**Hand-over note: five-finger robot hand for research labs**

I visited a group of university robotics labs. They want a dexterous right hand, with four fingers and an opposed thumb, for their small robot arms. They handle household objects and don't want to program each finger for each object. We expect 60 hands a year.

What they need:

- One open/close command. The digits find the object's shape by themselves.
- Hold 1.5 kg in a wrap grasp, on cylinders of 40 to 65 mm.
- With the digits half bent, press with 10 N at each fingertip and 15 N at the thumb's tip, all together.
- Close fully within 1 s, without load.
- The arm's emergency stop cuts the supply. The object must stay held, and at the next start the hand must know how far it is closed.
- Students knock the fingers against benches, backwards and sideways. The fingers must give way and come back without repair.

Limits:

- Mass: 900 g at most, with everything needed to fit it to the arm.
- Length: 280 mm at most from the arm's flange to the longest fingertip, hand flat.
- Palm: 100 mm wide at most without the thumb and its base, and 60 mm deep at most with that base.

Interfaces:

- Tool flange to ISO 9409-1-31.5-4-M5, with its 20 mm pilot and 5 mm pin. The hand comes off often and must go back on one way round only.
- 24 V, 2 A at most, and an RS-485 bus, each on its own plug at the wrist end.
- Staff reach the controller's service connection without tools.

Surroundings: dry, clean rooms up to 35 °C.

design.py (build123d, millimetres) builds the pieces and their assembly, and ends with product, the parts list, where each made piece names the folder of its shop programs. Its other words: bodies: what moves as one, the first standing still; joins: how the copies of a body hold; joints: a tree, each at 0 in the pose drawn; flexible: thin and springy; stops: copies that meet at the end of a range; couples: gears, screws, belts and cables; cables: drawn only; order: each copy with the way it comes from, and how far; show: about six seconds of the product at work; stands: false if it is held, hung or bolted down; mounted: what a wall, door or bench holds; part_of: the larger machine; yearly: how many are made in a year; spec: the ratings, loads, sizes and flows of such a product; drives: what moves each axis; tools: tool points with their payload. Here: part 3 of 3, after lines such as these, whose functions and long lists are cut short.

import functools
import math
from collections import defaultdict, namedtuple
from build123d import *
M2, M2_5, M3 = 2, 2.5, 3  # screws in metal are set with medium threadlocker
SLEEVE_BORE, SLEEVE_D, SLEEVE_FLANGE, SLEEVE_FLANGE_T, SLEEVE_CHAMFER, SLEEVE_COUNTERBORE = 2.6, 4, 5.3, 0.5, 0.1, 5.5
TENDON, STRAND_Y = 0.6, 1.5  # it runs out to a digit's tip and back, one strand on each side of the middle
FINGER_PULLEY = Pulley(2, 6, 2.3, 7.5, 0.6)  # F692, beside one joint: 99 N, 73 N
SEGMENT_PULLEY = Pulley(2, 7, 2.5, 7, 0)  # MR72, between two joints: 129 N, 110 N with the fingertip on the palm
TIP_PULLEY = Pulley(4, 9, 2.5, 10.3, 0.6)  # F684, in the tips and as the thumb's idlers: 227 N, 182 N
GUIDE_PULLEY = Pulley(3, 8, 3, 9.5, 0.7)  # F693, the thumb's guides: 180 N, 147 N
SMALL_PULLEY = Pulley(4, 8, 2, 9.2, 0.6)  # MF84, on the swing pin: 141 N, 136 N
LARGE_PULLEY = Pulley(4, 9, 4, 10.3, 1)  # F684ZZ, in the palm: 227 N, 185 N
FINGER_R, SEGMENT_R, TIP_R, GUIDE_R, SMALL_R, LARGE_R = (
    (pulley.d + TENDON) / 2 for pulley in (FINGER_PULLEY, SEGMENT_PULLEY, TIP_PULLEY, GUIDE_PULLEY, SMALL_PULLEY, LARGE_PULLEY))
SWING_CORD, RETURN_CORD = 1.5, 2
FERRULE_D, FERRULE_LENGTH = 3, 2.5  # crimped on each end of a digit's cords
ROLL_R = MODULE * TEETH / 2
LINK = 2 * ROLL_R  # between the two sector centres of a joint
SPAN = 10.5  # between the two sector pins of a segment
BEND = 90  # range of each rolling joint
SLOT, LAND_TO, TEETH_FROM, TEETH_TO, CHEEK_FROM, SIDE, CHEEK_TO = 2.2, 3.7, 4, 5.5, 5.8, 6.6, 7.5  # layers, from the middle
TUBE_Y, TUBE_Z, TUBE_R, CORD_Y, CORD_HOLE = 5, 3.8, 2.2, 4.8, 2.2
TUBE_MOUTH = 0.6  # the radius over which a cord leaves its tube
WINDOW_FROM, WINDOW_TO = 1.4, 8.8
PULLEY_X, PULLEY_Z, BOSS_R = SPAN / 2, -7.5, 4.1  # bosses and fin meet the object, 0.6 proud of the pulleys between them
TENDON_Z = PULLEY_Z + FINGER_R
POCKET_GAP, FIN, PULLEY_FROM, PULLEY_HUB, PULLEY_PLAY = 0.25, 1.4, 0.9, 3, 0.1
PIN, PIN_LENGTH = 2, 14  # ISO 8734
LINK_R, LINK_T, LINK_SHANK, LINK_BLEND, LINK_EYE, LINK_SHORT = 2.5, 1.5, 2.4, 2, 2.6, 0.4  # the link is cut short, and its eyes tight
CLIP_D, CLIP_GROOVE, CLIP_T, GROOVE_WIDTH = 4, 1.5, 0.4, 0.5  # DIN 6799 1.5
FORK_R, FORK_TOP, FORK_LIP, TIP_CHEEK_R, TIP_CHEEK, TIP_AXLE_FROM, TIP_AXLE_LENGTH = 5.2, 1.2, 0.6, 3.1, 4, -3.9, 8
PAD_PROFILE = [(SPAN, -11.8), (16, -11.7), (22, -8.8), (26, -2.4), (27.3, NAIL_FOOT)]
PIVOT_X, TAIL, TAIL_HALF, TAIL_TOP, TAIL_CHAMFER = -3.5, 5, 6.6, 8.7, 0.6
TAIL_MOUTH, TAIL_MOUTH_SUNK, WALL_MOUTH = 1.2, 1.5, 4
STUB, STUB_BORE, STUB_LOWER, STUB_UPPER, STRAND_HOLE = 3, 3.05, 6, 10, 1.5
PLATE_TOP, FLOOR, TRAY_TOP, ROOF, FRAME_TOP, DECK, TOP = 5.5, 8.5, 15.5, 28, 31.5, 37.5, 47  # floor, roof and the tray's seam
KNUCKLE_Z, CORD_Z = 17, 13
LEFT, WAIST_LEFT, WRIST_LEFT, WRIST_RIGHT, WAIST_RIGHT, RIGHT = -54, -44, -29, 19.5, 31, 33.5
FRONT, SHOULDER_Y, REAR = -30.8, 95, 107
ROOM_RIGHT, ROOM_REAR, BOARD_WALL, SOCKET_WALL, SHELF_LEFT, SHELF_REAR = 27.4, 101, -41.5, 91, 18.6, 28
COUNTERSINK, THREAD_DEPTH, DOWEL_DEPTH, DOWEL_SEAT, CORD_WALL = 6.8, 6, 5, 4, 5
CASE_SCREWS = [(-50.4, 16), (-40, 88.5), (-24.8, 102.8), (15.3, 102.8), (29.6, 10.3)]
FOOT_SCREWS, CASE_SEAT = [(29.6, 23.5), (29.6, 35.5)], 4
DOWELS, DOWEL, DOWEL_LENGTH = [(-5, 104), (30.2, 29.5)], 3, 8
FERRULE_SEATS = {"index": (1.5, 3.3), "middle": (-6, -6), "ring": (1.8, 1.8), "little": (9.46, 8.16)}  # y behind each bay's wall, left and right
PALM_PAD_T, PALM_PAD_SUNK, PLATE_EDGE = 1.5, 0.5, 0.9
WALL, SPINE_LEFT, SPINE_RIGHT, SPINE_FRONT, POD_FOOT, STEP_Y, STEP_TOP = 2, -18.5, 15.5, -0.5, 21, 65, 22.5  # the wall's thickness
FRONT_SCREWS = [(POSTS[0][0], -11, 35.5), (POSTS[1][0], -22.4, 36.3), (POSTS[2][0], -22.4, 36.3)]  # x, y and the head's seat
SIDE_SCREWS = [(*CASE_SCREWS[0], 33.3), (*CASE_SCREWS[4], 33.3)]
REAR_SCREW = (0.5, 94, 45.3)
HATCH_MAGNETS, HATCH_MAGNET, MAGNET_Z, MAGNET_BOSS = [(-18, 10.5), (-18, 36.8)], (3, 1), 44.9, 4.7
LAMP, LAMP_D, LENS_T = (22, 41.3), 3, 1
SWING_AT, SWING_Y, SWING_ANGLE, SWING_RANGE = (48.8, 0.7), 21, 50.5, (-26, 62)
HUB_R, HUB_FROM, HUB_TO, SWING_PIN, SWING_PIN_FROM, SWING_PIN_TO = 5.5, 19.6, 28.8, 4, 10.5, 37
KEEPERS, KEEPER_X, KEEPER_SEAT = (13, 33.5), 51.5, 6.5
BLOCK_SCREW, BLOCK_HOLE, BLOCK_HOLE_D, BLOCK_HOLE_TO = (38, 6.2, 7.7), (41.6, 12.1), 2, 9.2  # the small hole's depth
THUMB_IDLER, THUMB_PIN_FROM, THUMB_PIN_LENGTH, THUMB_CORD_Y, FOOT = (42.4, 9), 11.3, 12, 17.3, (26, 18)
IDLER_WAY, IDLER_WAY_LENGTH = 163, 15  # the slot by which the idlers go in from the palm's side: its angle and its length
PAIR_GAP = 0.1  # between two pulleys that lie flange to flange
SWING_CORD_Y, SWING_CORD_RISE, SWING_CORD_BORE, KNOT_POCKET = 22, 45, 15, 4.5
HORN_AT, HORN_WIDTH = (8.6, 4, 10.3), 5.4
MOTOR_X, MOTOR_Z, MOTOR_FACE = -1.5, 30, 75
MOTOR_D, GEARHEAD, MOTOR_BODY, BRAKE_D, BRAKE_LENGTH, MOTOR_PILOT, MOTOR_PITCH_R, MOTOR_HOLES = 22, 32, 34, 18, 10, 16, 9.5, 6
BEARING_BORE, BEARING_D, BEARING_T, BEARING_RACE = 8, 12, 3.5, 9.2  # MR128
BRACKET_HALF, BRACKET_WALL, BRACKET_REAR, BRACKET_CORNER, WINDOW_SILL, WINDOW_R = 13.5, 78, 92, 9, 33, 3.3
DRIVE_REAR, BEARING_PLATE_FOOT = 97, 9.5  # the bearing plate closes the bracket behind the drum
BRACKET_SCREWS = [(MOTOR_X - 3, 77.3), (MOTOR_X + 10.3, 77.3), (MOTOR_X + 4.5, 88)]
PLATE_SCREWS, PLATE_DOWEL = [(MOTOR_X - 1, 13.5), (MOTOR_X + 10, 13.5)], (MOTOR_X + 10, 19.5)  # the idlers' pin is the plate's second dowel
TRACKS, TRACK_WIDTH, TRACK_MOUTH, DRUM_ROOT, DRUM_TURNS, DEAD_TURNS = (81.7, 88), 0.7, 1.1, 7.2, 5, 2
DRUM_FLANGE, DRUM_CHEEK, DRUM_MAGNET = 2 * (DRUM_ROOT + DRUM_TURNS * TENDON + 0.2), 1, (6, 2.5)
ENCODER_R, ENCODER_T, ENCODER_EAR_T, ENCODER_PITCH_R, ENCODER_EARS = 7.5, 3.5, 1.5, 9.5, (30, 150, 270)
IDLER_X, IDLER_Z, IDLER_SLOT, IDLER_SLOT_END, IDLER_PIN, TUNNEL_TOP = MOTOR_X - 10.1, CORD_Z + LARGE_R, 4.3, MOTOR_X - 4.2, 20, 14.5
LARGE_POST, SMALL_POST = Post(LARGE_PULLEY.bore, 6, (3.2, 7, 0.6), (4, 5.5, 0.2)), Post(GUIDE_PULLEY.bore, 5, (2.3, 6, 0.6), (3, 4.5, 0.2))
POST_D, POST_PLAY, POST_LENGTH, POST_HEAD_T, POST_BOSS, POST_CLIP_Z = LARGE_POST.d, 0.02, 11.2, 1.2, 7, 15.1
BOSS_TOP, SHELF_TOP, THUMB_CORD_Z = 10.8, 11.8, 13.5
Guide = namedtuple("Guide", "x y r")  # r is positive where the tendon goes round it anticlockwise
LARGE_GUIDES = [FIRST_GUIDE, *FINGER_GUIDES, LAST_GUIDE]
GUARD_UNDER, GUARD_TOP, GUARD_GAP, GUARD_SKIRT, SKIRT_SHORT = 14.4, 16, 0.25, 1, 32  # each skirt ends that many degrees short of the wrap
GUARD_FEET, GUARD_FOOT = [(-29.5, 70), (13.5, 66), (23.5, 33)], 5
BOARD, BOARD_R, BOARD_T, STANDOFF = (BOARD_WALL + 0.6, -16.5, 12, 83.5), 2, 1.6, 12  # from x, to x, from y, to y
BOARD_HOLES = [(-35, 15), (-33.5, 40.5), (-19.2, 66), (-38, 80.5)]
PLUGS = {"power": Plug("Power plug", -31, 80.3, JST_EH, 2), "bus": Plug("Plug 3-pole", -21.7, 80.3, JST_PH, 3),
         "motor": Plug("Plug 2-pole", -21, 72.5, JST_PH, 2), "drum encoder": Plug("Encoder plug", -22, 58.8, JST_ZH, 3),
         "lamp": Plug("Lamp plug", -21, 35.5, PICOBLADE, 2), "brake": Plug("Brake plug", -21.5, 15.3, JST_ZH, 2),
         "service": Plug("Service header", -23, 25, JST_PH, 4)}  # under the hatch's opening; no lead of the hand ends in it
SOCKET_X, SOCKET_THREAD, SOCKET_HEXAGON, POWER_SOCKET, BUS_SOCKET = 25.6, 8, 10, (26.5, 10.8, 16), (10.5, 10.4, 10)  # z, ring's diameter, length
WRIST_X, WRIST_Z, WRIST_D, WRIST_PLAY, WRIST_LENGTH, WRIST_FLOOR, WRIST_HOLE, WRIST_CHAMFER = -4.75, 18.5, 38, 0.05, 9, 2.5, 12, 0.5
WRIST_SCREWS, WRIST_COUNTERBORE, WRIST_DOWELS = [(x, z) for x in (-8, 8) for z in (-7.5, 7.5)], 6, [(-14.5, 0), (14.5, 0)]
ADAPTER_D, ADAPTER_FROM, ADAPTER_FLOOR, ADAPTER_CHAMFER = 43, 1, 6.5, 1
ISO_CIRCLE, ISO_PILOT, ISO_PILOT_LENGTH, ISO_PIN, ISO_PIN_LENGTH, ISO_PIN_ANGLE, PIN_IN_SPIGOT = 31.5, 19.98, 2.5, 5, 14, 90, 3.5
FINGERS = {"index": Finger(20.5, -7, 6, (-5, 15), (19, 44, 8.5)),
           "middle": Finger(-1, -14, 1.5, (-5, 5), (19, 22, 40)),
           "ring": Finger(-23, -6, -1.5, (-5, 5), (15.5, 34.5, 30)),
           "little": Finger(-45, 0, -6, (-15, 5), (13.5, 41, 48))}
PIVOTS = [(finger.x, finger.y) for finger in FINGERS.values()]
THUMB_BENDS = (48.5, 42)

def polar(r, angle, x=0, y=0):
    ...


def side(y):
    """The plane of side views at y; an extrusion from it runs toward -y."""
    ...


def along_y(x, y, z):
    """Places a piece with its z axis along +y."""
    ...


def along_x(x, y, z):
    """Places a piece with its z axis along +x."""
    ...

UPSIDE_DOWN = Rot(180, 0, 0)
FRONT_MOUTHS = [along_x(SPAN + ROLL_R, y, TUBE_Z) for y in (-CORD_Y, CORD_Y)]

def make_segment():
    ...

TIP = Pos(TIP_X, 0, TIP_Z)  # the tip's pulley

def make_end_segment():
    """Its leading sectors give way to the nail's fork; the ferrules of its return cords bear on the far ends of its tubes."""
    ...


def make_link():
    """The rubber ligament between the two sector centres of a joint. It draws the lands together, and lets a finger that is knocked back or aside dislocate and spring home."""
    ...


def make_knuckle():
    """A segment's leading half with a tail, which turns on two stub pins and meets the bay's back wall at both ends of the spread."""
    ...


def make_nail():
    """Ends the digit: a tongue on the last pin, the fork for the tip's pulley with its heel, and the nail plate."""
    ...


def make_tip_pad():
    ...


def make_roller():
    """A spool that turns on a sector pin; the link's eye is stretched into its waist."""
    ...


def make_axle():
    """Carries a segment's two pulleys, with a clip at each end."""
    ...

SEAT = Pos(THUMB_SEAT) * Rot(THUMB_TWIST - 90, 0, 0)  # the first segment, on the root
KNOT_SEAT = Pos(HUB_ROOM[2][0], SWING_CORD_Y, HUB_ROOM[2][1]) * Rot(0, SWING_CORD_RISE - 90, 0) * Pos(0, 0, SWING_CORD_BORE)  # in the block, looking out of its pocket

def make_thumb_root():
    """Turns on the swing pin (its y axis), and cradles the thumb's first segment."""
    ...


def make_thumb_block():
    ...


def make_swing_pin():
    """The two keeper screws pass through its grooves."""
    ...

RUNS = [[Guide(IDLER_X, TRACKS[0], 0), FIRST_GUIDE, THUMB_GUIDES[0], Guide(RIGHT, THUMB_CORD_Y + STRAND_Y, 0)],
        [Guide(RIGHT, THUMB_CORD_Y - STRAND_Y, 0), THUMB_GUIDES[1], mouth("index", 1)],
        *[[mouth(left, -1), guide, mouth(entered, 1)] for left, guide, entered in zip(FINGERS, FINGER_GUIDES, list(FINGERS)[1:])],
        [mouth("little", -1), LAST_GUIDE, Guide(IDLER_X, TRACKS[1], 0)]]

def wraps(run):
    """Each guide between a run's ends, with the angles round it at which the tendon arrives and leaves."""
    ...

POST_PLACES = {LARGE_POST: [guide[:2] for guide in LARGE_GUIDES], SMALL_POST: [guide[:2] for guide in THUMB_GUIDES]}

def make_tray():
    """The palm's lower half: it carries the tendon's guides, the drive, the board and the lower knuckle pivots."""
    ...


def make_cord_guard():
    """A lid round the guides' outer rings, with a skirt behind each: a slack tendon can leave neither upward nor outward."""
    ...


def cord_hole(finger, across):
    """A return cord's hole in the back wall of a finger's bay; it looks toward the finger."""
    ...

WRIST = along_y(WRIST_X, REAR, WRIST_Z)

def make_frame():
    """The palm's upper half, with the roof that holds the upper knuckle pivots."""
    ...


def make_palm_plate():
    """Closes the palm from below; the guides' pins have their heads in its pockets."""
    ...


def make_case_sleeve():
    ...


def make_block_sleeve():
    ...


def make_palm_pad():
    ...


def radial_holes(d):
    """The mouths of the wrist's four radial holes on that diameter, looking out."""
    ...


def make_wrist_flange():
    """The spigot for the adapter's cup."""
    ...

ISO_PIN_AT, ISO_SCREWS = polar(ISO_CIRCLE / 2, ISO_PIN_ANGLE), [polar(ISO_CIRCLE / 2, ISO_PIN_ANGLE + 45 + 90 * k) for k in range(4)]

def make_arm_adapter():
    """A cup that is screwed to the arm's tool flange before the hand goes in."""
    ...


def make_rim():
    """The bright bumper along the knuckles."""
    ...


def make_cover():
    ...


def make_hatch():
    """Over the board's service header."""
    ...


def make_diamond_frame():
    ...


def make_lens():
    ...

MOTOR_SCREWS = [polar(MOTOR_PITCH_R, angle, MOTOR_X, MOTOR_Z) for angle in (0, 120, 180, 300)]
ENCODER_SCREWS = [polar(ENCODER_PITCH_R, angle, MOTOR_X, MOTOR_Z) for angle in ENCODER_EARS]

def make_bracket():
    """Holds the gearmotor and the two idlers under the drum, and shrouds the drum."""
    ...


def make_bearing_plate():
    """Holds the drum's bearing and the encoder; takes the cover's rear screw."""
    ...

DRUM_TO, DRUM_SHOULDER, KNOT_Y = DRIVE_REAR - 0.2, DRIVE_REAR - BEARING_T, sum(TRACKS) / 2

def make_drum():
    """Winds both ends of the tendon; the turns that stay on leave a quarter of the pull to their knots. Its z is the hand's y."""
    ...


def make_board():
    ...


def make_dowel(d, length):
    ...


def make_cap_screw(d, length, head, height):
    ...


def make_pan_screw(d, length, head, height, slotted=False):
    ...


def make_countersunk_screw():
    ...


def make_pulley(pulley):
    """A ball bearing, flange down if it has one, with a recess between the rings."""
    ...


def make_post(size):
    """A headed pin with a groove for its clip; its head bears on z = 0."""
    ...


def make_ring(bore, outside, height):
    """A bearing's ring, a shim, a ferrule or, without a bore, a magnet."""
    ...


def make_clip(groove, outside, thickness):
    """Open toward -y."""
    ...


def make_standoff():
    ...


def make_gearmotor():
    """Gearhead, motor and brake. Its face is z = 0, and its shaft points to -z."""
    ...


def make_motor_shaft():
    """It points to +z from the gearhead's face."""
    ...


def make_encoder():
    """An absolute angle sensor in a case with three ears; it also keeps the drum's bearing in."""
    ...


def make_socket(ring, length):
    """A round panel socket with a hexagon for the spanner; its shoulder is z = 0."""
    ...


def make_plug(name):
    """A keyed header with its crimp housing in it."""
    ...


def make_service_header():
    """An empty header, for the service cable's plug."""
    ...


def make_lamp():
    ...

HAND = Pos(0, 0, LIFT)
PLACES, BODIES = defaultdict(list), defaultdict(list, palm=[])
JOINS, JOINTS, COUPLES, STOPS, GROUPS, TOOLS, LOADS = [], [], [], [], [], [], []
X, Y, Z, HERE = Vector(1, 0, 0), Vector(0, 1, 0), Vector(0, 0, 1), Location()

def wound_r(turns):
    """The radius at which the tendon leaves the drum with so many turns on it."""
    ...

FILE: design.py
def winding(bends, swing):
    """Degrees of the drum from the flat hand until the joints have these bends, and the thumb has swung so far from open."""
    radii = lambda joint: SEGMENT_R + (SEGMENT_R if joint == "middle" else FINGER_R)
    shorter = lambda joint, half: SPAN * (1 - math.cos(half)) - 2 * PULLEY_Z * math.sin(half) - radii(joint) * half
    length = sum(shorter(joint, math.radians(bend) / 2) for joint, bend in bends) + SMALL_R * math.radians(swing)
    start = wound_r(DEAD_TURNS)
    return 360 * (math.sqrt(start ** 2 + TENDON * length / math.pi) - start) / TENDON


FINGER_JOINTS = ("base", "middle", "end")

BENDS = [*zip(FINGER_JOINTS[1:], THUMB_BENDS), *[pair for finger in FINGERS.values() for pair in zip(FINGER_JOINTS, finger.bends)]]
OPENING = winding(BENDS, -SWING_RANGE[0])
CLOSING = winding([(joint, BEND) for joint, _ in BENDS], SWING_RANGE[1] - SWING_RANGE[0]) - OPENING  # and on, until every joint is on its stop
FIRST_STOP = OPENING * (BEND / max(bend for _, bend in BENDS) - 1)  # where the joint that leads meets its stop; from there on the tendon slides through it


def put(piece, at, body="palm", join=None):
    """Enters a copy, and its join (to which copy, how); gives its name."""
    PLACES[piece].append(HAND * at)
    name = f"{piece}-{len(PLACES[piece])}"
    BODIES[body].append(name)
    if join:
        JOINS.append([name, *join])
    return name


def point(frame, x=0, y=0, z=0):
    return [round(v, 3) for v in (HAND * frame * Pos(x, y, z)).position]


def way(frame, direction):
    return [round(v, 4) for v in ((frame * Pos(direction)).position - frame.position).normalized()]


def step(names, direction=None, travel=30, frame=HERE):
    names = [names] if isinstance(names, str) else list(names)
    return {"put": names} if direction is None else {"put": names, "from": way(frame, direction), "travel": travel}


def group(name, steps):
    GROUPS.append({"group": name, "steps": steps})
    return "@" + name


def hinge(name, on, moves, frame, axis, limits, **more):
    JOINTS.append({"name": name, "type": "hinge", "on": on, "moves": moves, "at": point(frame), "axis": way(frame, axis), "range": list(limits), **more})


def pulled(joint, drawn):
    COUPLES.append({"follows": joint, "drive": "drum", "ratio": math.floor(1e5 * drawn / OPENING) / 1e5, "cable": True})


def carrier(piece, at, body):
    """A segment or knuckle with its pulleys, axle and clips: the copy, and the steps that build it."""
    axis = at * along_y(PULLEY_X, 0, PULLEY_Z)
    main, axle = put(piece, at, body), put("Pulley axle", axis, body)
    wheel, pulley = ("Segment pulley", SEGMENT_PULLEY) if piece == "Segment" else ("Finger pulley", FINGER_PULLEY)
    wheels = [put(wheel, axis * turn * Pos(0, 0, -PULLEY_FROM - pulley.width), body) for turn in (HERE, UPSIDE_DOWN)]
    clips = [put("Clip", axis * Pos(0, 0, z), body) for z in (TEETH_TO + 0.1, -TEETH_TO - 0.1 - CLIP_T)]
    return main, [step(main), step(wheels, -Z, 12, at), step(axle, Y, 18, at), step(clips, -Z, 10, at)]


def sector_pin(at, body, holder):
    return put("Sector pin", at * along_y(0, -PIN_LENGTH / 2, 0), body, (holder, "press"))


def ligament(at, body):
    """A link with a roller in each eye, as one group."""
    link = put("Link", at * along_y(0, -LINK_T / 2, 0), body)
    rollers = [put("Roller", at * along_y(x, 0, 0), body) for x in (0, LINK)]
    return group(body, [step(rollers), {**step(link), "in_place": "opened"}])


def pair(piece, x, z):
    """Two pulleys in the thumb's block, flange to flange."""
    return [put(piece, along_y(x, THUMB_CORD_Y, z) * turn * Pos(0, 0, PAIR_GAP / 2)) for turn in (HERE, UPSIDE_DOWN)]


def ferrules(body, at, *starts):
    """The steps that lay ferrules into a segment's two windows."""
    return [step([put("Ferrule", at * along_x(x, hand * CORD_Y, TUBE_Z), body) for x in starts], hand * Y, 8, at) for hand in (-1, 1)]


def digit(name, base, body, holder, joints, bends):
    """The segments of a digit, from the one at base on. Gives the steps that build it, and each segment's body and frame.
    Each rolling joint is two hinges, geared 1:1 by the sectors, and bends by their sum: 0 to 90 degrees."""
    steps, chain = [], [(body, base)]
    for joint, bend in zip(joints, bends):
        piece, centre, joint = "End segment" if joint == "end" else "Segment", base * Pos(SPAN, 0, 0), f"{name} {joint}"
        link_at = centre * Rot(0, bend / 2, 0)
        base = link_at * Pos(LINK, 0, 0) * Rot(0, bend / 2, 0)
        link_body, moved, limits = f"{joint} link", f"{joint} segment", (-bend / 2, (BEND - bend) / 2)
        segment, fitted = carrier(piece, base, moved)
        steps += [step(ligament(link_at, link_body), X, 20, link_at), step(sector_pin(centre, body, holder), Y, 18, centre),
                  step(group(moved, fitted), X, 20, link_at), step(sector_pin(base, moved, segment), Y, 18, base)]
        hinge(f"{joint} roll", body, link_body, centre, Y, limits)
        hinge(joint, link_body, moved, base, Y, limits)
        STOPS.extend({"joint": joint, "at": end, "between": [segment, holder]} for end in limits)
        pulled(joint, bend / 2)
        COUPLES.append({"follows": f"{joint} roll", "drive": joint, "ratio": 1, "between": [holder, segment]})
        body, holder = moved, segment
        chain.append((body, base))
    steps += ferrules(*chain[0], WINDOW_TO - FERRULE_LENGTH) if name == "thumb" else ferrules(*chain[-2], WINDOW_FROM, WINDOW_TO - FERRULE_LENGTH)
    steps.append(step([put("Ferrule", base * at, body) for at in FRONT_MOUTHS], X, 8, base))
    nail = put("Nail", base, body)
    wheel = put("Tip pulley", base * TIP * Pos(0, 0, -TIP_PULLEY.width / 2), body)
    axle = put("Tip axle", base * TIP * Pos(0, 0, TIP_AXLE_FROM), body, (nail, "press"))
    pad = put("Tip pad", base, body, (nail, "glue"))
    pin = sector_pin(base * Pos(SPAN, 0, 0), body, holder)
    JOINS.append([pin, nail, "press"])
    tip = group(f"{name} tip", [step(nail), step(wheel, X, 15, base * TIP), step(axle, -Z, 15, base * TIP), step(pad, X, 20, base)])
    steps += [step(tip, X, 25, base), step(pin, Y, 18, base)]
    TOOLS.append({"on": pad, "at": point(base, PAD_PROFILE[2][0], 0, PAD_PROFILE[2][1]), "payload_kg": PAYLOAD / 5})
    LOADS.append({"on": pad, "newtons": THUMB_FORCE if name == "thumb" else TIP_FORCE, "way": way(base, Z), "at": TOOLS[-1]["at"]})
    return steps, chain


# The tray, with the tendon's guides
PAYLOAD, TIP_FORCE, THUMB_FORCE = 1.5, 10, 15  # kg in a wrap grasp; N on a half-bent digit
TRAY, FRAME = put("Tray", HERE), put("Frame", HERE)
ORDER = [step(TRAY),
         step([put("Lower stub", Pos(*at, PLATE_TOP), join=(TRAY, "press")) for at in PIVOTS], Z, 15),
         step([put("Dowel", Pos(*at, TRAY_TOP - DOWEL_SEAT), join=(TRAY, "press")) for at in DOWELS], Z, 15)]
for size, (post, shim, wheel, clip), seat in ((LARGE_POST, ("Post", "Shim", "Large pulley", "Post clip"), BOSS_TOP),
                                              (SMALL_POST, ("Small post", "Small shim", "Guide pulley", "Small post clip"), SHELF_TOP)):
    for x, y in reversed(POST_PLACES[size]):
        ORDER += [step(put(post, Pos(x, y, PLATE_TOP)), -Z, 15), step(put(shim, Pos(x, y, seat)), Z, 15), step(put(wheel, Pos(x, y, seat + size.shim[2])), Z, 15),
                  step(put(clip, Pos(x, y, POST_CLIP_Z)), Y, 6)]
ORDER.append(step([put("Standoff", Pos(*at, FLOOR)) for at in BOARD_HOLES], Z, 20))

# The fingers
CHAINS = {}
for name, finger in FINGERS.items():
    pivot = Pos(finger.x, finger.y, KNUCKLE_Z) * Rot(0, 0, finger.fan - 90)
    at, body = pivot * Pos(-PIVOT_X, 0, 0), f"{name} knuckle"
    knuckle, fitted = carrier("Knuckle", at, body)
    hinge(f"{name} spread", "palm", body, pivot, Z, finger.spread)
    STOPS += [{"joint": f"{name} spread", "at": end, "between": [knuckle, FRAME]} for end in finger.spread]
    steps, CHAINS[name] = digit(name, at, body, knuckle, FINGER_JOINTS, finger.bends)
    ORDER.append(step(group(name, fitted + steps), Z, 40))
PALM_FERRULES = {(name, across): along_y(cord_hole(finger, across).position.X, y, KNUCKLE_Z + TUBE_Z)
                 for name, finger in FINGERS.items() for across, y in zip((-CORD_Y, CORD_Y), FERRULE_SEATS[name])}
ORDER += [step(FRAME, Z, 30), step([put("Upper stub", Pos(*at, FRAME_TOP - STUB_UPPER), join=(FRAME, "press")) for at in PIVOTS], Z, 15),
          step(put("Cord guard", HERE), Z, 30), step([put("Guard screw", Pos(*at, GUARD_TOP)) for at in GUARD_FEET], Z, 25),
          step([put("Ferrule", at) for at in PALM_FERRULES.values()], Z, 15)]

# The drive unit
AXIS = along_y(MOTOR_X, 0, MOTOR_Z)
BRACKET, DRUM = put("Motor bracket", HERE), put("Drum", AXIS, "drum")
MOTOR, MOTOR_SHAFT = put("Gearmotor", AXIS * Pos(0, 0, MOTOR_FACE) * UPSIDE_DOWN), put("Gearmotor shaft", AXIS * Pos(0, 0, MOTOR_FACE), "drum")
BEARING = [put("Bearing inner ring", AXIS * Pos(0, 0, DRUM_SHOULDER), "drum", (DRUM, "press")), put("Bearing outer ring", AXIS * Pos(0, 0, DRUM_SHOULDER))]
hinge("drum", "palm", "drum", AXIS * Pos(0, 0, KNOT_Y), Z, (math.ceil(-OPENING), math.floor(CLOSING)))
SPINDLE = group("spindle", [step(put("Bearing plate", HERE)), step(DRUM, -Y, 10), step(BEARING, Y, 10),
                            step(put("Drum magnet", AXIS * Pos(0, 0, DRUM_TO - DRUM_MAGNET[1]), "drum", (DRUM, "glue")), Y, 10)])
DRIVE_UNIT = group("drive unit", [
    step(BRACKET), step([put("Large pulley", along_y(IDLER_X, y - LARGE_PULLEY.width / 2, IDLER_Z)) for y in TRACKS], -X, 20),
    step(put("Idler pin", along_y(IDLER_X, MOTOR_FACE + 0.5, IDLER_Z), join=(BRACKET, "press")), -Y, 25),
    step(put("Dowel", along_y(PLATE_DOWEL[0], BRACKET_REAR - DOWEL_SEAT, PLATE_DOWEL[1]), join=(BRACKET, "press")), Y, 10),
    step([MOTOR, MOTOR_SHAFT], -Y, 20),
    step([put("Motor screw", along_y(x, BRACKET_WALL, z)) for x, z in MOTOR_SCREWS], Y, 30),
    step(SPINDLE, Y, 25), step([put("Plate screw", along_y(x, DRIVE_REAR, z)) for x, z in PLATE_SCREWS], Y, 15),
    step(put("Drum encoder", AXIS * Pos(0, 0, DRIVE_REAR)), Y, 10),
    step([put("Small screw", along_y(x, DRIVE_REAR + ENCODER_EAR_T, z)) for x, z in ENCODER_SCREWS], Y, 10)])
SOCKETS = [put(name, along_y(SOCKET_X, SHOULDER_Y, size[0])) for name, size in (("Power socket", POWER_SOCKET), ("Bus socket", BUS_SOCKET))]
ORDER += [step(DRIVE_UNIT, Z, 45), step([put("Bracket screw", Pos(*at, PLATE_TOP) * UPSIDE_DOWN) for at in BRACKET_SCREWS], -Z, 15), step(SOCKETS, Y, 20)]

# The palm plate and the thumb
PLATE, BLOCK = put("Palm plate", HERE), put("Thumb block", HERE)
SWING = Pos(SWING_AT[0], SWING_Y, SWING_AT[1]) * Rot(0, SWING_ANGLE, 0)
ROOT = put("Thumb root", SWING, "thumb root")
hinge("thumb swing", "palm", "thumb root", SWING, Y, SWING_RANGE)
STOPS += [{"joint": "thumb swing", "at": end, "between": [ROOT, BLOCK]} for end in SWING_RANGE]
pulled("thumb swing", -SWING_RANGE[0])
first, fitted = carrier("Segment", SWING * SEAT, "thumb root")
JOINS.append([pin := sector_pin(SWING * SEAT, "thumb root", first), ROOT, "press"])
fitted += [step(ROOT, -X, 20, SWING * SEAT), step(pin, Y, 18, SWING * SEAT)]
steps, CHAINS["thumb"] = digit("thumb", SWING * SEAT, "thumb root", first, FINGER_JOINTS[1:], THUMB_BENDS)
CASE_SEATS, FOOT_SEATS = ([Pos(*at, CASE_SEAT) * UPSIDE_DOWN for at in places] for places in (CASE_SCREWS, FOOT_SCREWS))
ON_SLEEVE = Pos(0, 0, SLEEVE_FLANGE_T)
THUMB = group("thumb unit", [
    step(BLOCK), step([put("Case sleeve", at, join=(BLOCK, "press")) for at in FOOT_SEATS], -Z, 12), step(put("Block sleeve", along_x(*BLOCK_SCREW), join=(BLOCK, "press")), X, 25),
    *[step(wheel, Rot(0, -IDLER_WAY, 0).x_axis.direction, 22) for wheel in pair("Tip pulley", *THUMB_IDLER)],
    step(put("Thumb pin", along_y(THUMB_IDLER[0], THUMB_PIN_FROM, THUMB_IDLER[1]), join=(BLOCK, "press")), Y, 30),
    *[step(wheel, -Z, 15) for wheel in pair("Small pulley", *SWING_AT)],
    step(group("thumb", fitted + steps), X, 25, SWING), step(put("Swing pin", along_y(SWING_AT[0], SWING_PIN_FROM, SWING_AT[1])), -Y, 40),
    step([put("Keeper screw", Pos(KEEPER_X, y, KEEPER_SEAT)) for y in KEEPERS], Z, 40)])
ORDER += [step(group("palm plate", [step(PLATE), step([put("Case sleeve", at, join=(PLATE, "press")) for at in CASE_SEATS], -Z, 8)]), -Z, 8),
          step([put("Case screw", at * ON_SLEEVE) for at in CASE_SEATS], -Z, 22),
          step(put("Palm pad", Pos(0, 0, PALM_PAD_SUNK - PALM_PAD_T), join=(PLATE, "glue")), -Z, 5),
          step(THUMB, X, 30), step(put("Block screw", along_x(*BLOCK_SCREW) * ON_SLEEVE), X, 25),
          step([put("Case screw", at * ON_SLEEVE) for at in FOOT_SEATS], -Z, 22),
          step([put("Dowel", WRIST * Pos(*at, -DOWEL_SEAT), join=(FRAME, "press")) for at in WRIST_DOWELS], Y, 15),
          step(put("Wrist flange", WRIST), Y, 15), step([put("Flange screw", WRIST * Pos(x, y, WRIST_FLOOR)) for x, y in WRIST_SCREWS], Y, 15)]

# The board and the covers
BOARD_TOP = FLOOR + STANDOFF + BOARD_T
PCB, COVER, ADAPTER = put("Board", Pos(0, 0, FLOOR + STANDOFF)), put("Back cover", HERE), put("Arm adapter", WRIST)
HATCH_LID = put("Hatch", HERE)
STEP_FACE = Location(side(STEP_Y))
HATCH_HOLD = [[put("Hatch magnet", Pos(*at, z), join=(holder, "glue")) for at in HATCH_MAGNETS] for z, holder in ((MAGNET_Z - 1, COVER), (MAGNET_Z, HATCH_LID))]
JOINS += [[*magnets, "magnet"] for magnets in zip(*HATCH_HOLD)]
LAMP_AT = along_y(LAMP[0], STEP_Y + 5.3, LAMP[1]) * UPSIDE_DOWN
ORDER += [
    step(group("board", [step(PCB), step([put(plug.piece, Pos(plug.x, plug.y, BOARD_TOP), join=(PCB, "solder")) for plug in PLUGS.values()], Z, 10)]), Z, 30),
    step([put("Small screw", Pos(*at, BOARD_TOP)) for at in BOARD_HOLES], Z, 15),
    step(put("Rim", HERE), Z, 10),
    step(group("cover", [step(COVER), step(HATCH_HOLD[0], Z, 10), step(put("Lamp", LAMP_AT, join=(COVER, "glue")), Y, 8),
                         step(put("Diamond frame", STEP_FACE, join=(COVER, "glue")), -Y, 8), step(put("Lens", STEP_FACE, join=(COVER, "glue")), -Y, 8)]), Z, 30),
    step([*[put("Cover screw", Pos(at)) for at in FRONT_SCREWS], *[put("Side screw", Pos(at)) for at in SIDE_SCREWS], put("Rear screw", Pos(REAR_SCREW))], Z, 15),
    step(group("hatch", [step(HATCH_LID), step(HATCH_HOLD[1], -Z, 5)]), Z, 10),
    step(group("adapter", [step(ADAPTER), step(put("Adapter pin", WRIST * Pos(*ISO_PIN_AT, WRIST_LENGTH - PIN_IN_SPIGOT), join=(ADAPTER, "press")), Y, 20)]), Y, 20),
    *[step(put("Adapter screw", WRIST * at), Z, 15, WRIST * at) for at in radial_holes(ADAPTER_D - 0.08)]]


# ================================================================ Cords and wires
def on(body, frame, at, heading):
    return [body, point(frame, *at), way(frame, Vector(heading))]


def backward(points):
    return [[body, at, [-v for v in heading]] for body, at, heading in reversed(points)]


def wrap(body, frame, r, start, end):
    """Round a pulley about the frame's z axis, from one angle to another."""
    count, sense = math.ceil(abs(end - start) / 90), math.copysign(1, end - start)
    return [on(body, frame, polar(r, a := start + (end - start) * k / count), (*polar(sense, a + 90), 0)) for k in range(count + 1)]


def round_guides(run):
    """Round the guides of one run in the palm."""
    return [at for guide, *angles in wraps(run) for at in wrap("palm", Pos(guide.x, guide.y, CORD_Z if guide in LARGE_GUIDES else THUMB_CORD_Z), abs(guide.r), *angles)]


def from_drum(track, hand):
    """Outward by the turns in its slot, and round the idler under it, to leave toward the thumb (hand is 1) or away from it (-1)."""
    turns, idler, slot = DEAD_TURNS + OPENING / 360, Guide(IDLER_X - MOTOR_X, MOTOR_Z - IDLER_Z, -hand * LARGE_R), AXIS * Pos(0, 0, track)
    (_, *angles), = wraps([Guide(0, 0, -wound_r(turns)), idler, Guide(idler.x + 10 * hand, MOTOR_Z - CORD_Z, 0)])
    leaves = angles[0] + 90 * (1 - hand)
    spiral = [on("drum" if k else "palm", slot, polar(wound_r(max(turns - k / 4, 0.5)), a := leaves + 90 * k), (*polar(-1, a + 90), 0)) for k in range(int(4 * turns), -1, -1)]
    return spiral + wrap("palm", along_y(IDLER_X, track, IDLER_Z), LARGE_R, *angles)


def strand(name, hand):
    """Into a digit on one side, and over each of its pulleys; on the last it runs against the flange."""
    *chain, tip = CHAINS[name]
    (body, base), y = chain[0], hand * STRAND_Y
    over = [on(body, at, (PULLEY_X, y, TENDON_Z if "knuckle" in body else PULLEY_Z + SEGMENT_R), X) for body, at in chain]
    over.append(on(*tip, (PULLEY_X, hand * (PULLEY_FROM + FINGER_PULLEY.width - FINGER_PULLEY.flange_t - TENDON / 2), TENDON_Z), X))
    if name != "thumb":
        return [on(body, base, (PIVOT_X - TAIL, y, TENDON_Z), X), *over]
    (x, z), leaves = THUMB_IDLER, polar(ROLL_R + SPAN, SWING_ANGLE, SWING_AT[0], -SWING_AT[1])
    idler, swing = wraps([Guide(RIGHT, -z - TIP_R, 0), Guide(x, -z, TIP_R), Guide(SWING_AT[0], -SWING_AT[1], -SMALL_R), Guide(*leaves, -SMALL_R)])
    return [at for guide, *angles in (idler, swing) for at in wrap("palm", along_y(guide.x, THUMB_CORD_Y + y, -guide.y), abs(guide.r), *angles)] + over


def through(name):
    """Out to a digit's tip, round its pulley, and back."""
    body, tip = CHAINS[name][-1]
    return strand(name, 1) + wrap(body, tip * TIP, TIP_R, 102, -102) + backward(strand(name, -1))


def return_cords(name, y):
    """The cords on one side of a digit, each from ferrule to ferrule. They are pulled to their marks and crimped at the palm's and the tip's end."""
    tube = lambda k, *xs: [on(*CHAINS[name][k], (x, y, TUBE_Z), X) for x in xs]
    rear, front = TUBE_MOUTH - ROLL_R, SPAN + ROLL_R - TUBE_MOUTH
    tip = tube(-1, rear, SPAN + ROLL_R + FERRULE_LENGTH)
    if name == "thumb":
        return [tube(0, WINDOW_TO - FERRULE_LENGTH, front) + tube(1, rear, front) + tip]
    palm = [on("palm", PALM_FERRULES[name, y], (0, 0, FERRULE_LENGTH), -Z), on("palm", cord_hole(FINGERS[name], y), (0, 0, -1), Z)]
    return [palm + tube(0, PIVOT_X - TAIL + TAIL_MOUTH_SUNK + TAIL_MOUTH, front) + tube(1, rear, front) + tube(2, rear, WINDOW_FROM + FERRULE_LENGTH),
            tube(2, WINDOW_TO - FERRULE_LENGTH, front) + tip]


def lead(plug, colours, route, d=1):
    """The cores of a lead, side by side: route gives (point, heading, the way that they lie side by side), and the plug is its end."""
    _, x, y, series, poles = PLUGS[plug]
    route = [*route, ((x, y, BOARD_TOP + series.mated), -Z, X * series.pitch / 1.2)]
    return [{"d": d, "finish": f"{colour} plastic", "through": [on("palm", HERE, Vector(at) + across * 1.2 * (k - (poles - 1) / 2), heading) for at, heading, across in route]} for k, colour in enumerate(colours)]


# The tendon is its own differential: it slides through a digit that has met the object, and all five go on pulling alike
TENDON_PATH = from_drum(TRACKS[0], 1)
for run, name in zip(RUNS, ("thumb", *FINGERS)):
    TENDON_PATH += round_guides(run) + through(name)
TENDON_PATH += round_guides(RUNS[-1]) + backward(from_drum(TRACKS[1], -1))
ELASTICS = [*[(RETURN_CORD, cord) for name in CHAINS for y in (-CORD_Y, CORD_Y) for cord in return_cords(name, y)], (SWING_CORD, [
    on("thumb root", SWING, (HORN_AT[0] + 2, *HORN_AT[1:]), -X), on("thumb root", SWING, (HORN_AT[0] - 2, *HORN_AT[1:]), -X),
    on("palm", KNOT_SEAT, (0, 0, -SWING_CORD_BORE), Z), on("palm", KNOT_SEAT, (0, 0, SWING_CORD), Z)])]
OVER, MOTOR_END = MOTOR_Z + MOTOR_D / 2 + 2, MOTOR_FACE - GEARHEAD - MOTOR_BODY
# Rails: 24 V from the power socket, 2 A at the peak, through a 2.5 A fuse and a reverse diode. A suppressor diode takes what the braking
#        motor gives back and holds the rail under 35 V; all that hangs on the rail bears 42 V or more. The arm's stop button cuts it.
#        5 V, 1 A, from the board's converter, for the controller, the encoder, the lamp and the RS-485 transceiver. The converter has a
#        store of its own, C7 behind diode D4, which motor and brake can't drain: it keeps the 5 V up for 28 ms after a cut.
# Motor: H-bridge U2 (3.6 A, held by its shunt to 1.6 A for two seconds, then to 0.8 A), plug "motor", two cores of 0.25 mm2.
# Brake: 24 V, 0.1 A, lifted by transistor Q1 through the plug "brake". Its spring holds the grasp with the motor off, and when the rail is cut.
# Drum encoder (5 V, angle, ground): an input of the controller U3, which counts the turns. U3 watches the 24 V rail through R6 and R7; under 18 V it
#        stops the motor, drops the brake and stores count and angle (4 ms). The drum runs on by 30 degrees at most, so the angle tells the turn at the next start.
# Lamp: on the 5 V rail, through 470 ohms. Bus: A, B and ground from the bus socket to U4. There is no fan.
# Service header: U3's two programming lines, its supply and ground.
WIRES = [
    *lead("power", ("red", "black"), [((SOCKET_X, SOCKET_WALL, POWER_SOCKET[0]), -Y, X), ((19, 78, 36), (-0.5, -1, 0.8), X), ((MOTOR_X, 72.5, OVER), -X, Y), ((-24, 76, 39), (-1, 0.6, -0.4), Y)], 1.2),
    *lead("bus", ("yellow", "green", "black"), [((SOCKET_X, SOCKET_WALL, BUS_SOCKET[0] + 1), -Y, X), ((24.5, 86, 19), (0, -0.4, 1), X), ((21, 73, 29), (-0.4, -1, 0.6), X), ((13, 68.5, 39), (-1, 0, 1), Y),
                                                ((MOTOR_X, 68.5, OVER), -X, Y), ((-18, 72, 41), (-0.8, 1, -0.3), Y)]),
    *lead("motor", ("red", "black"), [((MOTOR_X - MOTOR_D / 2 + 0.2, MOTOR_END + 3, MOTOR_Z + 1), -X, Z), ((-15.5, 22, 33), Y, Z), ((-15.5, 56, 35), Y, Z), ((-19, 67, 36.5), (-0.4, 1, 0), X)], 1.2),
    *lead("drum encoder", ("red", "white", "black"), [((MOTOR_X - ENCODER_R + 0.2, DRIVE_REAR + 2, MOTOR_Z - 3), -X, Z), ((-21, 93, 28), (-0.4, -1, 0.2), Z), ((-26.5, 82, 33), (0, -1, 0.4), Z), ((-24, 66, 37), -Y, X)]),
    *lead("lamp", ("red", "black"), [((LAMP[0], STEP_Y + 9.3, LAMP[1]), Y, X), ((16, 77, 42), (-1, -0.5, 0), Y), ((9, 64, OVER), (-0.8, -1, 0), Y), ((MOTOR_X, 56, OVER), (-1, -0.8, 0), Y), ((-18, 43, 39), (-0.5, -1, -0.4), X)]),
    *lead("brake", ("blue", "blue"), [((MOTOR_X - BRAKE_D / 2 + 0.2, MOTOR_END - 4, MOTOR_Z + 2), -X, Y), ((-19, 8, 36), (-0.5, 1, 0.3), X)])]

if __name__ == "__main__":
    def copies(piece, shape):
        return [at * shape for at in PLACES[piece]]

    assembly = Compound(children=[
        *copies("Tray", make_tray()),  # Tray
        *copies("Frame", make_frame()),  # Frame
        *copies("Palm plate", make_palm_plate()),  # Palm plate
        *copies("Case sleeve", make_case_sleeve()),  # Case sleeve
        *copies("Block sleeve", make_block_sleeve()),  # Block sleeve
        *copies("Palm pad", make_palm_pad()),  # Palm pad
        *copies("Wrist flange", make_wrist_flange()),  # Wrist flange
        *copies("Arm adapter", make_arm_adapter()),  # Arm adapter
        *copies("Back cover", make_cover()),  # Back cover
        *copies("Hatch", make_hatch()),  # Hatch
        *copies("Rim", make_rim()),  # Rim
        *copies("Diamond frame", make_diamond_frame()),  # Diamond frame
        *copies("Lens", make_lens()),  # Lens
        *copies("Knuckle", make_knuckle()),  # Knuckle
        *copies("Segment", make_segment()),  # Segment
        *copies("End segment", make_end_segment()),  # End segment
        *copies("Link", make_link()),  # Link
        *copies("Roller", make_roller()),  # Roller
        *copies("Pulley axle", make_axle()),  # Pulley axle
        *copies("Nail", make_nail()),  # Nail
        *copies("Tip pad", make_tip_pad()),  # Tip pad
        *copies("Thumb block", make_thumb_block()),  # Thumb block
        *copies("Thumb root", make_thumb_root()),  # Thumb root
        *copies("Swing pin", make_swing_pin()),  # Swing pin
        *copies("Motor bracket", make_bracket()),  # Motor bracket
        *copies("Bearing plate", make_bearing_plate()),  # Bearing plate
        *copies("Drum", make_drum()),  # Drum
        *copies("Cord guard", make_cord_guard()),  # Cord guard
        *copies("Board", make_board()),  # Board
        *copies("Gearmotor", make_gearmotor()),  # Gearmotor
        *copies("Gearmotor shaft", make_motor_shaft()),  # Gearmotor shaft
        *copies("Finger pulley", make_pulley(FINGER_PULLEY)),  # Finger pulley
        *copies("Segment pulley", make_pulley(SEGMENT_PULLEY)),  # Segment pulley
        *copies("Guide pulley", make_pulley(GUIDE_PULLEY)),  # Guide pulley
        *copies("Tip pulley", make_pulley(TIP_PULLEY)),  # Tip pulley
        *copies("Small pulley", make_pulley(SMALL_PULLEY)),  # Small pulley
        *copies("Large pulley", make_pulley(LARGE_PULLEY)),  # Large pulley
        *copies("Shim", make_ring(*LARGE_POST.shim)),  # Shim
        *copies("Small shim", make_ring(*SMALL_POST.shim)),  # Small shim
        *copies("Ferrule", make_ring(RETURN_CORD, FERRULE_D, FERRULE_LENGTH)),  # Ferrule
        *copies("Bearing inner ring", make_ring(BEARING_BORE, BEARING_RACE + 0.2, BEARING_T)),  # Bearing inner ring
        *copies("Bearing outer ring", make_ring(BEARING_RACE + 0.3, BEARING_D, BEARING_T)),  # Bearing outer ring
        *copies("Drum encoder", make_encoder()),  # Drum encoder
        *copies("Drum magnet", make_ring(0, *DRUM_MAGNET)),  # Drum magnet
        *copies("Hatch magnet", make_ring(0, *HATCH_MAGNET)),  # Hatch magnet

        *copies("Power socket", make_socket(*POWER_SOCKET[1:])),  # Power socket
        *copies("Bus socket", make_socket(*BUS_SOCKET[1:])),  # Bus socket
        *copies("Plug 2-pole", make_plug("motor")),  # Plug 2-pole
        *copies("Plug 3-pole", make_plug("bus")),  # Plug 3-pole
        *copies("Power plug", make_plug("power")),  # Power plug
        *copies("Encoder plug", make_plug("drum encoder")),  # Encoder plug
        *copies("Brake plug", make_plug("brake")),  # Brake plug
        *copies("Lamp plug", make_plug("lamp")),  # Lamp plug
        *copies("Service header", make_service_header()),  # Service header
        *copies("Lamp", make_lamp()),  # Lamp
        *copies("Sector pin", make_dowel(PIN, PIN_LENGTH)),  # Sector pin
        *copies("Lower stub", make_dowel(STUB, STUB_LOWER)),  # Lower stub
        *copies("Upper stub", make_dowel(STUB, STUB_UPPER)),  # Upper stub
        *copies("Dowel", make_dowel(DOWEL, DOWEL_LENGTH)),  # Dowel
        *copies("Idler pin", make_dowel(POST_D, IDLER_PIN)),  # Idler pin
        *copies("Thumb pin", make_dowel(TIP_PULLEY.bore, THUMB_PIN_LENGTH)),  # Thumb pin
        *copies("Tip axle", make_dowel(TIP_PULLEY.bore, TIP_AXLE_LENGTH)),  # Tip axle
        *copies("Adapter pin", make_dowel(ISO_PIN, ISO_PIN_LENGTH)),  # Adapter pin
        *copies("Clip", make_clip(CLIP_GROOVE, CLIP_D, CLIP_T)),  # Clip
        *copies("Post", make_post(LARGE_POST)),  # Post
        *copies("Post clip", make_clip(*LARGE_POST.clip)),  # Post clip
        *copies("Small post", make_post(SMALL_POST)),  # Small post
        *copies("Small post clip", make_clip(*SMALL_POST.clip)),  # Small post clip
        *copies("Standoff", make_standoff()),  # Standoff
        *copies("Case screw", make_cap_screw(2.5, 16, 4.5, 2.5)),  # Case screw
        *copies("Block screw", make_cap_screw(2.5, 10, 4.5, 2.5)),  # Block screw
        *copies("Plate screw", make_cap_screw(2.5, 10, 4.5, 2.5)),  # Plate screw
        *copies("Motor screw", make_cap_screw(2, 6, 3.8, 2)),  # Motor screw
        *copies("Flange screw", make_cap_screw(3, 8, 5.5, 3)),  # Flange screw
        *copies("Bracket screw", make_countersunk_screw()),  # Bracket screw
        *copies("Adapter screw", make_countersunk_screw()),  # Adapter screw
        *copies("Guard screw", make_pan_screw(2, 10, 4, 1.6)),  # Guard screw
        *copies("Keeper screw", make_pan_screw(2.2, 9.5, 4.2, 1.8)),  # Keeper screw
        *copies("Cover screw", make_pan_screw(2, 8, 4, 1.3, slotted=True)),  # Cover screw
        *copies("Side screw", make_pan_screw(2, 6, 4, 1.6)),  # Side screw
        *copies("Rear screw", make_pan_screw(2, 6, 4, 1.3, slotted=True)),  # Rear screw
        *copies("Small screw", make_pan_screw(2, 5, 4, 1.6)),  # Small screw
    ])

BLACK, ANODISED, STAINLESS = "#24272d plastic", "#24272d anodised", "stainless steel"
GEARMOTOR = "DC gear motor 22 mm, 24 V 15 W, three-stage planetary gearbox 72:1 for 1.8 N m, with spring-applied brake 24 V 25 mN m"
DRUM_BEARING = "ball bearing MR128, 8 x 12 x 3.5"


def made(folder, material, finish):
    return {"folder": folder, "material": material, "finish": finish}


def bearing(name, pulley):
    kind = "flanged ball bearing" if pulley.flange_t else "ball bearing"
    return {"bought": f"{kind} {name}, {pulley.bore} x {pulley.d} x {pulley.width}", "material": "bearing steel 100Cr6", "finish": "steel"}


def headed_pin(size):
    return {"bought": f"headed hinge pin {size.d} g6 with clip groove, hardened and ground", "material": "stainless steel 420", "finish": STAINLESS}


def shim_ring(size):
    return {"bought": "inner ring shim {} x {} x {}".format(*size.shim), "material": "stainless steel 304", "finish": STAINLESS}


def hardened_pin(d, length):
    return {"bought": f"hardened dowel pin ISO 8734 {d} x {length}, C1", "material": "stainless steel 420", "finish": STAINLESS}


def slotted_screw(length, finish):
    return {"bought": f"slotted pan head screw ISO 1580 M2 x {length}", "material": "stainless steel 304", "finish": finish, "threads": [thread(True, M2, 0.4, (0, 0, 0), (0, 0, -length))]}


def thread(male, d, pitch, start, end):
    return {"male": male, "d": d, "pitch": pitch, "from": list(start), "to": list(end)}


product = {
    "name": "Five-finger tendon hand",
    "yearly": 60,
    "pieces": {
        "Tray": made("tray", "aluminium 6061-T6", ANODISED),
        "Frame": made("frame", "aluminium 6061-T6", ANODISED),
        "Palm plate": made("palm_plate", "PA12", BLACK),
        "Case sleeve": made("case_sleeve", "stainless steel 303", STAINLESS),
        "Block sleeve": made("block_sleeve", "stainless steel 303", STAINLESS),
        "Palm pad": made("palm_pad", "rubber NBR", "black rubber"),
        "Wrist flange": made("wrist_flange", "aluminium 6061-T6", ANODISED),
        "Arm adapter": made("arm_adapter", "aluminium 6061-T6", ANODISED),
        "Back cover": made("back_cover", "PA12", BLACK),
        "Hatch": made("hatch", "PA12", BLACK),
        "Rim": made("rim", "aluminium 6061-T6", "aluminium"),
        "Diamond frame": made("diamond_frame", "aluminium 5052-H32", "aluminium"),
        "Lens": made("lens", "acrylic", "#15171c plastic"),
        "Knuckle": made("knuckle", "PA12", BLACK),
        "Segment": made("segment", "PA12", BLACK),
        "End segment": made("end_segment", "PA12", BLACK),
        "Link": made("link", "rubber NBR", "black rubber"),
        "Roller": made("roller", "stainless steel 303", STAINLESS),
        "Pulley axle": made("pulley_axle", "stainless steel 420", STAINLESS),
        "Nail": made("nail", "PA12", BLACK),
        "Tip pad": made("tip_pad", "rubber NBR", "#24272d rubber"),
        "Thumb block": made("thumb_block", "PA12", BLACK),
        "Thumb root": made("thumb_root", "PA12", BLACK),
        "Swing pin": made("swing_pin", "stainless steel 303", STAINLESS),
        "Motor bracket": made("motor_bracket", "aluminium 6061-T6", "aluminium"),
        "Bearing plate": made("bearing_plate", "aluminium 6061-T6", "aluminium"),
        "Drum": made("drum", "aluminium 7075-T6", "aluminium"),
        "Cord guard": made("cord_guard", "PA12", BLACK),
        "Board": made("board", "FR4", "green plastic"),
        "Gearmotor": {"bought": GEARMOTOR, "material": "steel", "finish": "steel", "grams": 158,
                      "threads": [thread(False, 2, 0.4, (*polar(MOTOR_PITCH_R, a), 0), (*polar(MOTOR_PITCH_R, a), 4)) for a in range(0, 360, 360 // MOTOR_HOLES)]},
        "Gearmotor shaft": {"bought": GEARMOTOR, "material": "steel", "finish": "steel", "grams": 4},
        "Finger pulley": bearing("F692", FINGER_PULLEY),
        "Segment pulley": bearing("MR72", SEGMENT_PULLEY),
        "Guide pulley": bearing("F693", GUIDE_PULLEY),
        "Tip pulley": bearing("F684", TIP_PULLEY),
        "Small pulley": bearing("MF84", SMALL_PULLEY),
        "Large pulley": bearing("F684ZZ", LARGE_PULLEY),
        "Shim": shim_ring(LARGE_POST),
        "Small shim": shim_ring(SMALL_POST),
        "Ferrule": {"bought": "crimp ferrule for 2 mm shock cord, 3 x 2.5, blackened", "material": "brass", "finish": "black paint"},
        "Bearing inner ring": {"bought": DRUM_BEARING, "material": "bearing steel 100Cr6", "finish": "steel"},
        "Bearing outer ring": {"bought": DRUM_BEARING, "material": "bearing steel 100Cr6", "finish": "steel"},
        "Drum encoder": {"bought": "absolute magnetic encoder, 12 bit, 5 V", "material": "PBT-GF30", "finish": "black plastic", "grams": 1.5},
        "Drum magnet": {"bought": "encoder magnet 6 x 2.5, magnetised across its diameter", "material": "steel", "finish": "nickel"},
        "Hatch magnet": {"bought": "MAGNET 3x1"},
        "Power socket": {"bought": "round panel connector, 4 poles, 30 V 3 A, stem M8 x 0.5", "material": "brass", "finish": "#3a3e46 paint", "grams": 7,
                         "threads": [thread(True, SOCKET_THREAD, 0.5, (0, 0, 0), (0, 0, -4))]},
        "Bus socket": {"bought": "round panel connector, 3 poles, 30 V 3 A, stem M8 x 0.5", "material": "brass", "finish": "#3a3e46 paint", "grams": 3,
                       "threads": [thread(True, SOCKET_THREAD, 0.5, (0, 0, 0), (0, 0, -4))]},
        "Plug 2-pole": {"bought": "JST PH connector, 2 poles, 2 A", "material": "PA6", "finish": "white plastic", "grams": 0.3},
        "Plug 3-pole": {"bought": "JST PH connector, 3 poles, 2 A", "material": "PA6", "finish": "white plastic", "grams": 0.4},
        "Power plug": {"bought": "JST EH connector, 2 poles, 3 A", "material": "PA6", "finish": "white plastic", "grams": 0.3},
        "Encoder plug": {"bought": "JST ZH connector, 3 poles, 1 A", "material": "PA6", "finish": "white plastic", "grams": 0.2},
        "Brake plug": {"bought": "JST ZH connector, 2 poles, 1 A", "material": "PA6", "finish": "white plastic", "grams": 0.15},
        "Lamp plug": {"bought": "Molex PicoBlade connector, 2 poles, 1 A", "material": "PA6", "finish": "white plastic", "grams": 0.1},
        "Service header": {"bought": "JST PH connector, 4 poles, 2 A, header only", "material": "PA6", "finish": "white plastic", "grams": 0.3},
        "Lamp": {"bought": "LED 3"},
        "Sector pin": hardened_pin(PIN, PIN_LENGTH),
        "Tip axle": hardened_pin(TIP_PULLEY.bore, TIP_AXLE_LENGTH),
        "Thumb pin": {"bought": "ISO2338 4x12"},
        "Lower stub": {"bought": "ISO2338 3x6"},
        "Upper stub": {"bought": "ISO2338 3x10"},
        "Dowel": {"bought": "ISO2338 3x8"},
        "Idler pin": {"bought": "ISO2338 4x20"},
        "Adapter pin": {"bought": "ISO2338 5x14"},
        "Clip": {"bought": "DIN6799 1.5", "finish": STAINLESS, "flexible": True},
        "Post": headed_pin(LARGE_POST),
        "Post clip": {"bought": "DIN6799 3.2", "flexible": True},
        "Small post": headed_pin(SMALL_POST),
        "Small post clip": {"bought": "DIN6799 2.3", "flexible": True},
        "Standoff": {"bought": "hex standoff M2 x 12, male and female", "material": "brass", "finish": "brass",
                     "threads": [thread(True, 2, 0.4, (0, 0, 0), (0, 0, -3)), thread(False, 2, 0.4, (0, 0, STANDOFF), (0, 0, STANDOFF - 5))]},
        "Case screw": {"bought": "ISO4762 M2.5x16", "finish": "blackened steel"},
        "Block screw": {"bought": "ISO4762 M2.5x10", "finish": STAINLESS},
        "Plate screw": {"bought": "ISO4762 M2.5x10"},
        "Motor screw": {"bought": "ISO4762 M2x6"},
        "Flange screw": {"bought": "ISO4762 M3x8"},
        "Bracket screw": {"bought": "ISO10642 M3x8"},
        "Adapter screw": {"bought": "ISO10642 M3x8"},
        "Guard screw": {"bought": "ISO7045 M2x10"},
        "Keeper screw": {"bought": "TAPPING 2.2x9.5", "finish": "blackened steel"},
        "Cover screw": slotted_screw(8, STAINLESS),
        "Side screw": {"bought": "ISO7045 M2x6", "finish": "blackened steel"},
        "Rear screw": slotted_screw(6, "blackened steel"),
        "Small screw": {"bought": "ISO7045 M2x5"},
    },
    # Each pulley is one piece, and stands with the body that carries it
    "bodies": dict(BODIES),
    "joins": JOINS,
    # The spread joints have no drive: a finger's return cords and strands, which enter its tail behind the pivot, centre it
    "joints": JOINTS,
    # A bend's stops are on the two segments that its link ties: the tubes' ends when straight, the lands' flats at 90 degrees
    "stops": STOPS,
    "couples": COUPLES,
    # 14.7 mN m at 0.8 A and 29 mN m at 1.6 A, times 72, at 75% efficiency; 12400 rpm without load. The brake holds 1.8 N m at the drum; with the gearhead's friction, it slips when a tug brings the tendon to 143 N at most
    "drives": [{"joint": "drum", "by": [MOTOR, MOTOR_SHAFT], "rated": 0.79, "peak": 1.56, "speed": 1030, "brake": True}],
    "tools": TOOLS,
    "cables": [{"d": TENDON, "finish": "black polyethylene cord", "through": TENDON_PATH},
               *[{"d": d, "finish": "black elastic cord", "through": points} for d, points in ELASTICS], *WIRES],
    # The tendon is threaded as the digits go on, and wound on the drum before the board goes in; the leads are plugged in before the cover goes on. Neither has a step
    "order": GROUPS + ORDER,
    "show": [{"move": {"drum": math.ceil(-OPENING)}, "seconds": 1},
             {"move": {"index spread": 12, "middle spread": 3, "ring spread": -3, "little spread": -12}, "seconds": 0.6},
             {"move": {"index spread": 0, "middle spread": 0, "ring spread": 0, "little spread": 0}, "seconds": 0.6},
             {"move": {"drum": math.floor(FIRST_STOP)}, "seconds": 2}, {"light": True, "seconds": 0.6}, {"move": {"drum": 0}, "seconds": 1.4}],
    "stands": False,
    "mounted": [ADAPTER],
    "part_of": "robot arm",
    "spec": {"grams": 700, "volts": 24, "watts": 42,
             "mates": [[ADAPTER, "PCD 31.5"]],
             "work": [{"drive": "drum", "by": "motor", "out": "index middle", "travel": BEND / 2, "newtons": 700, "rated": 790}],  # a hinge turns by half of its joint's bend
             "loads": LOADS},
}
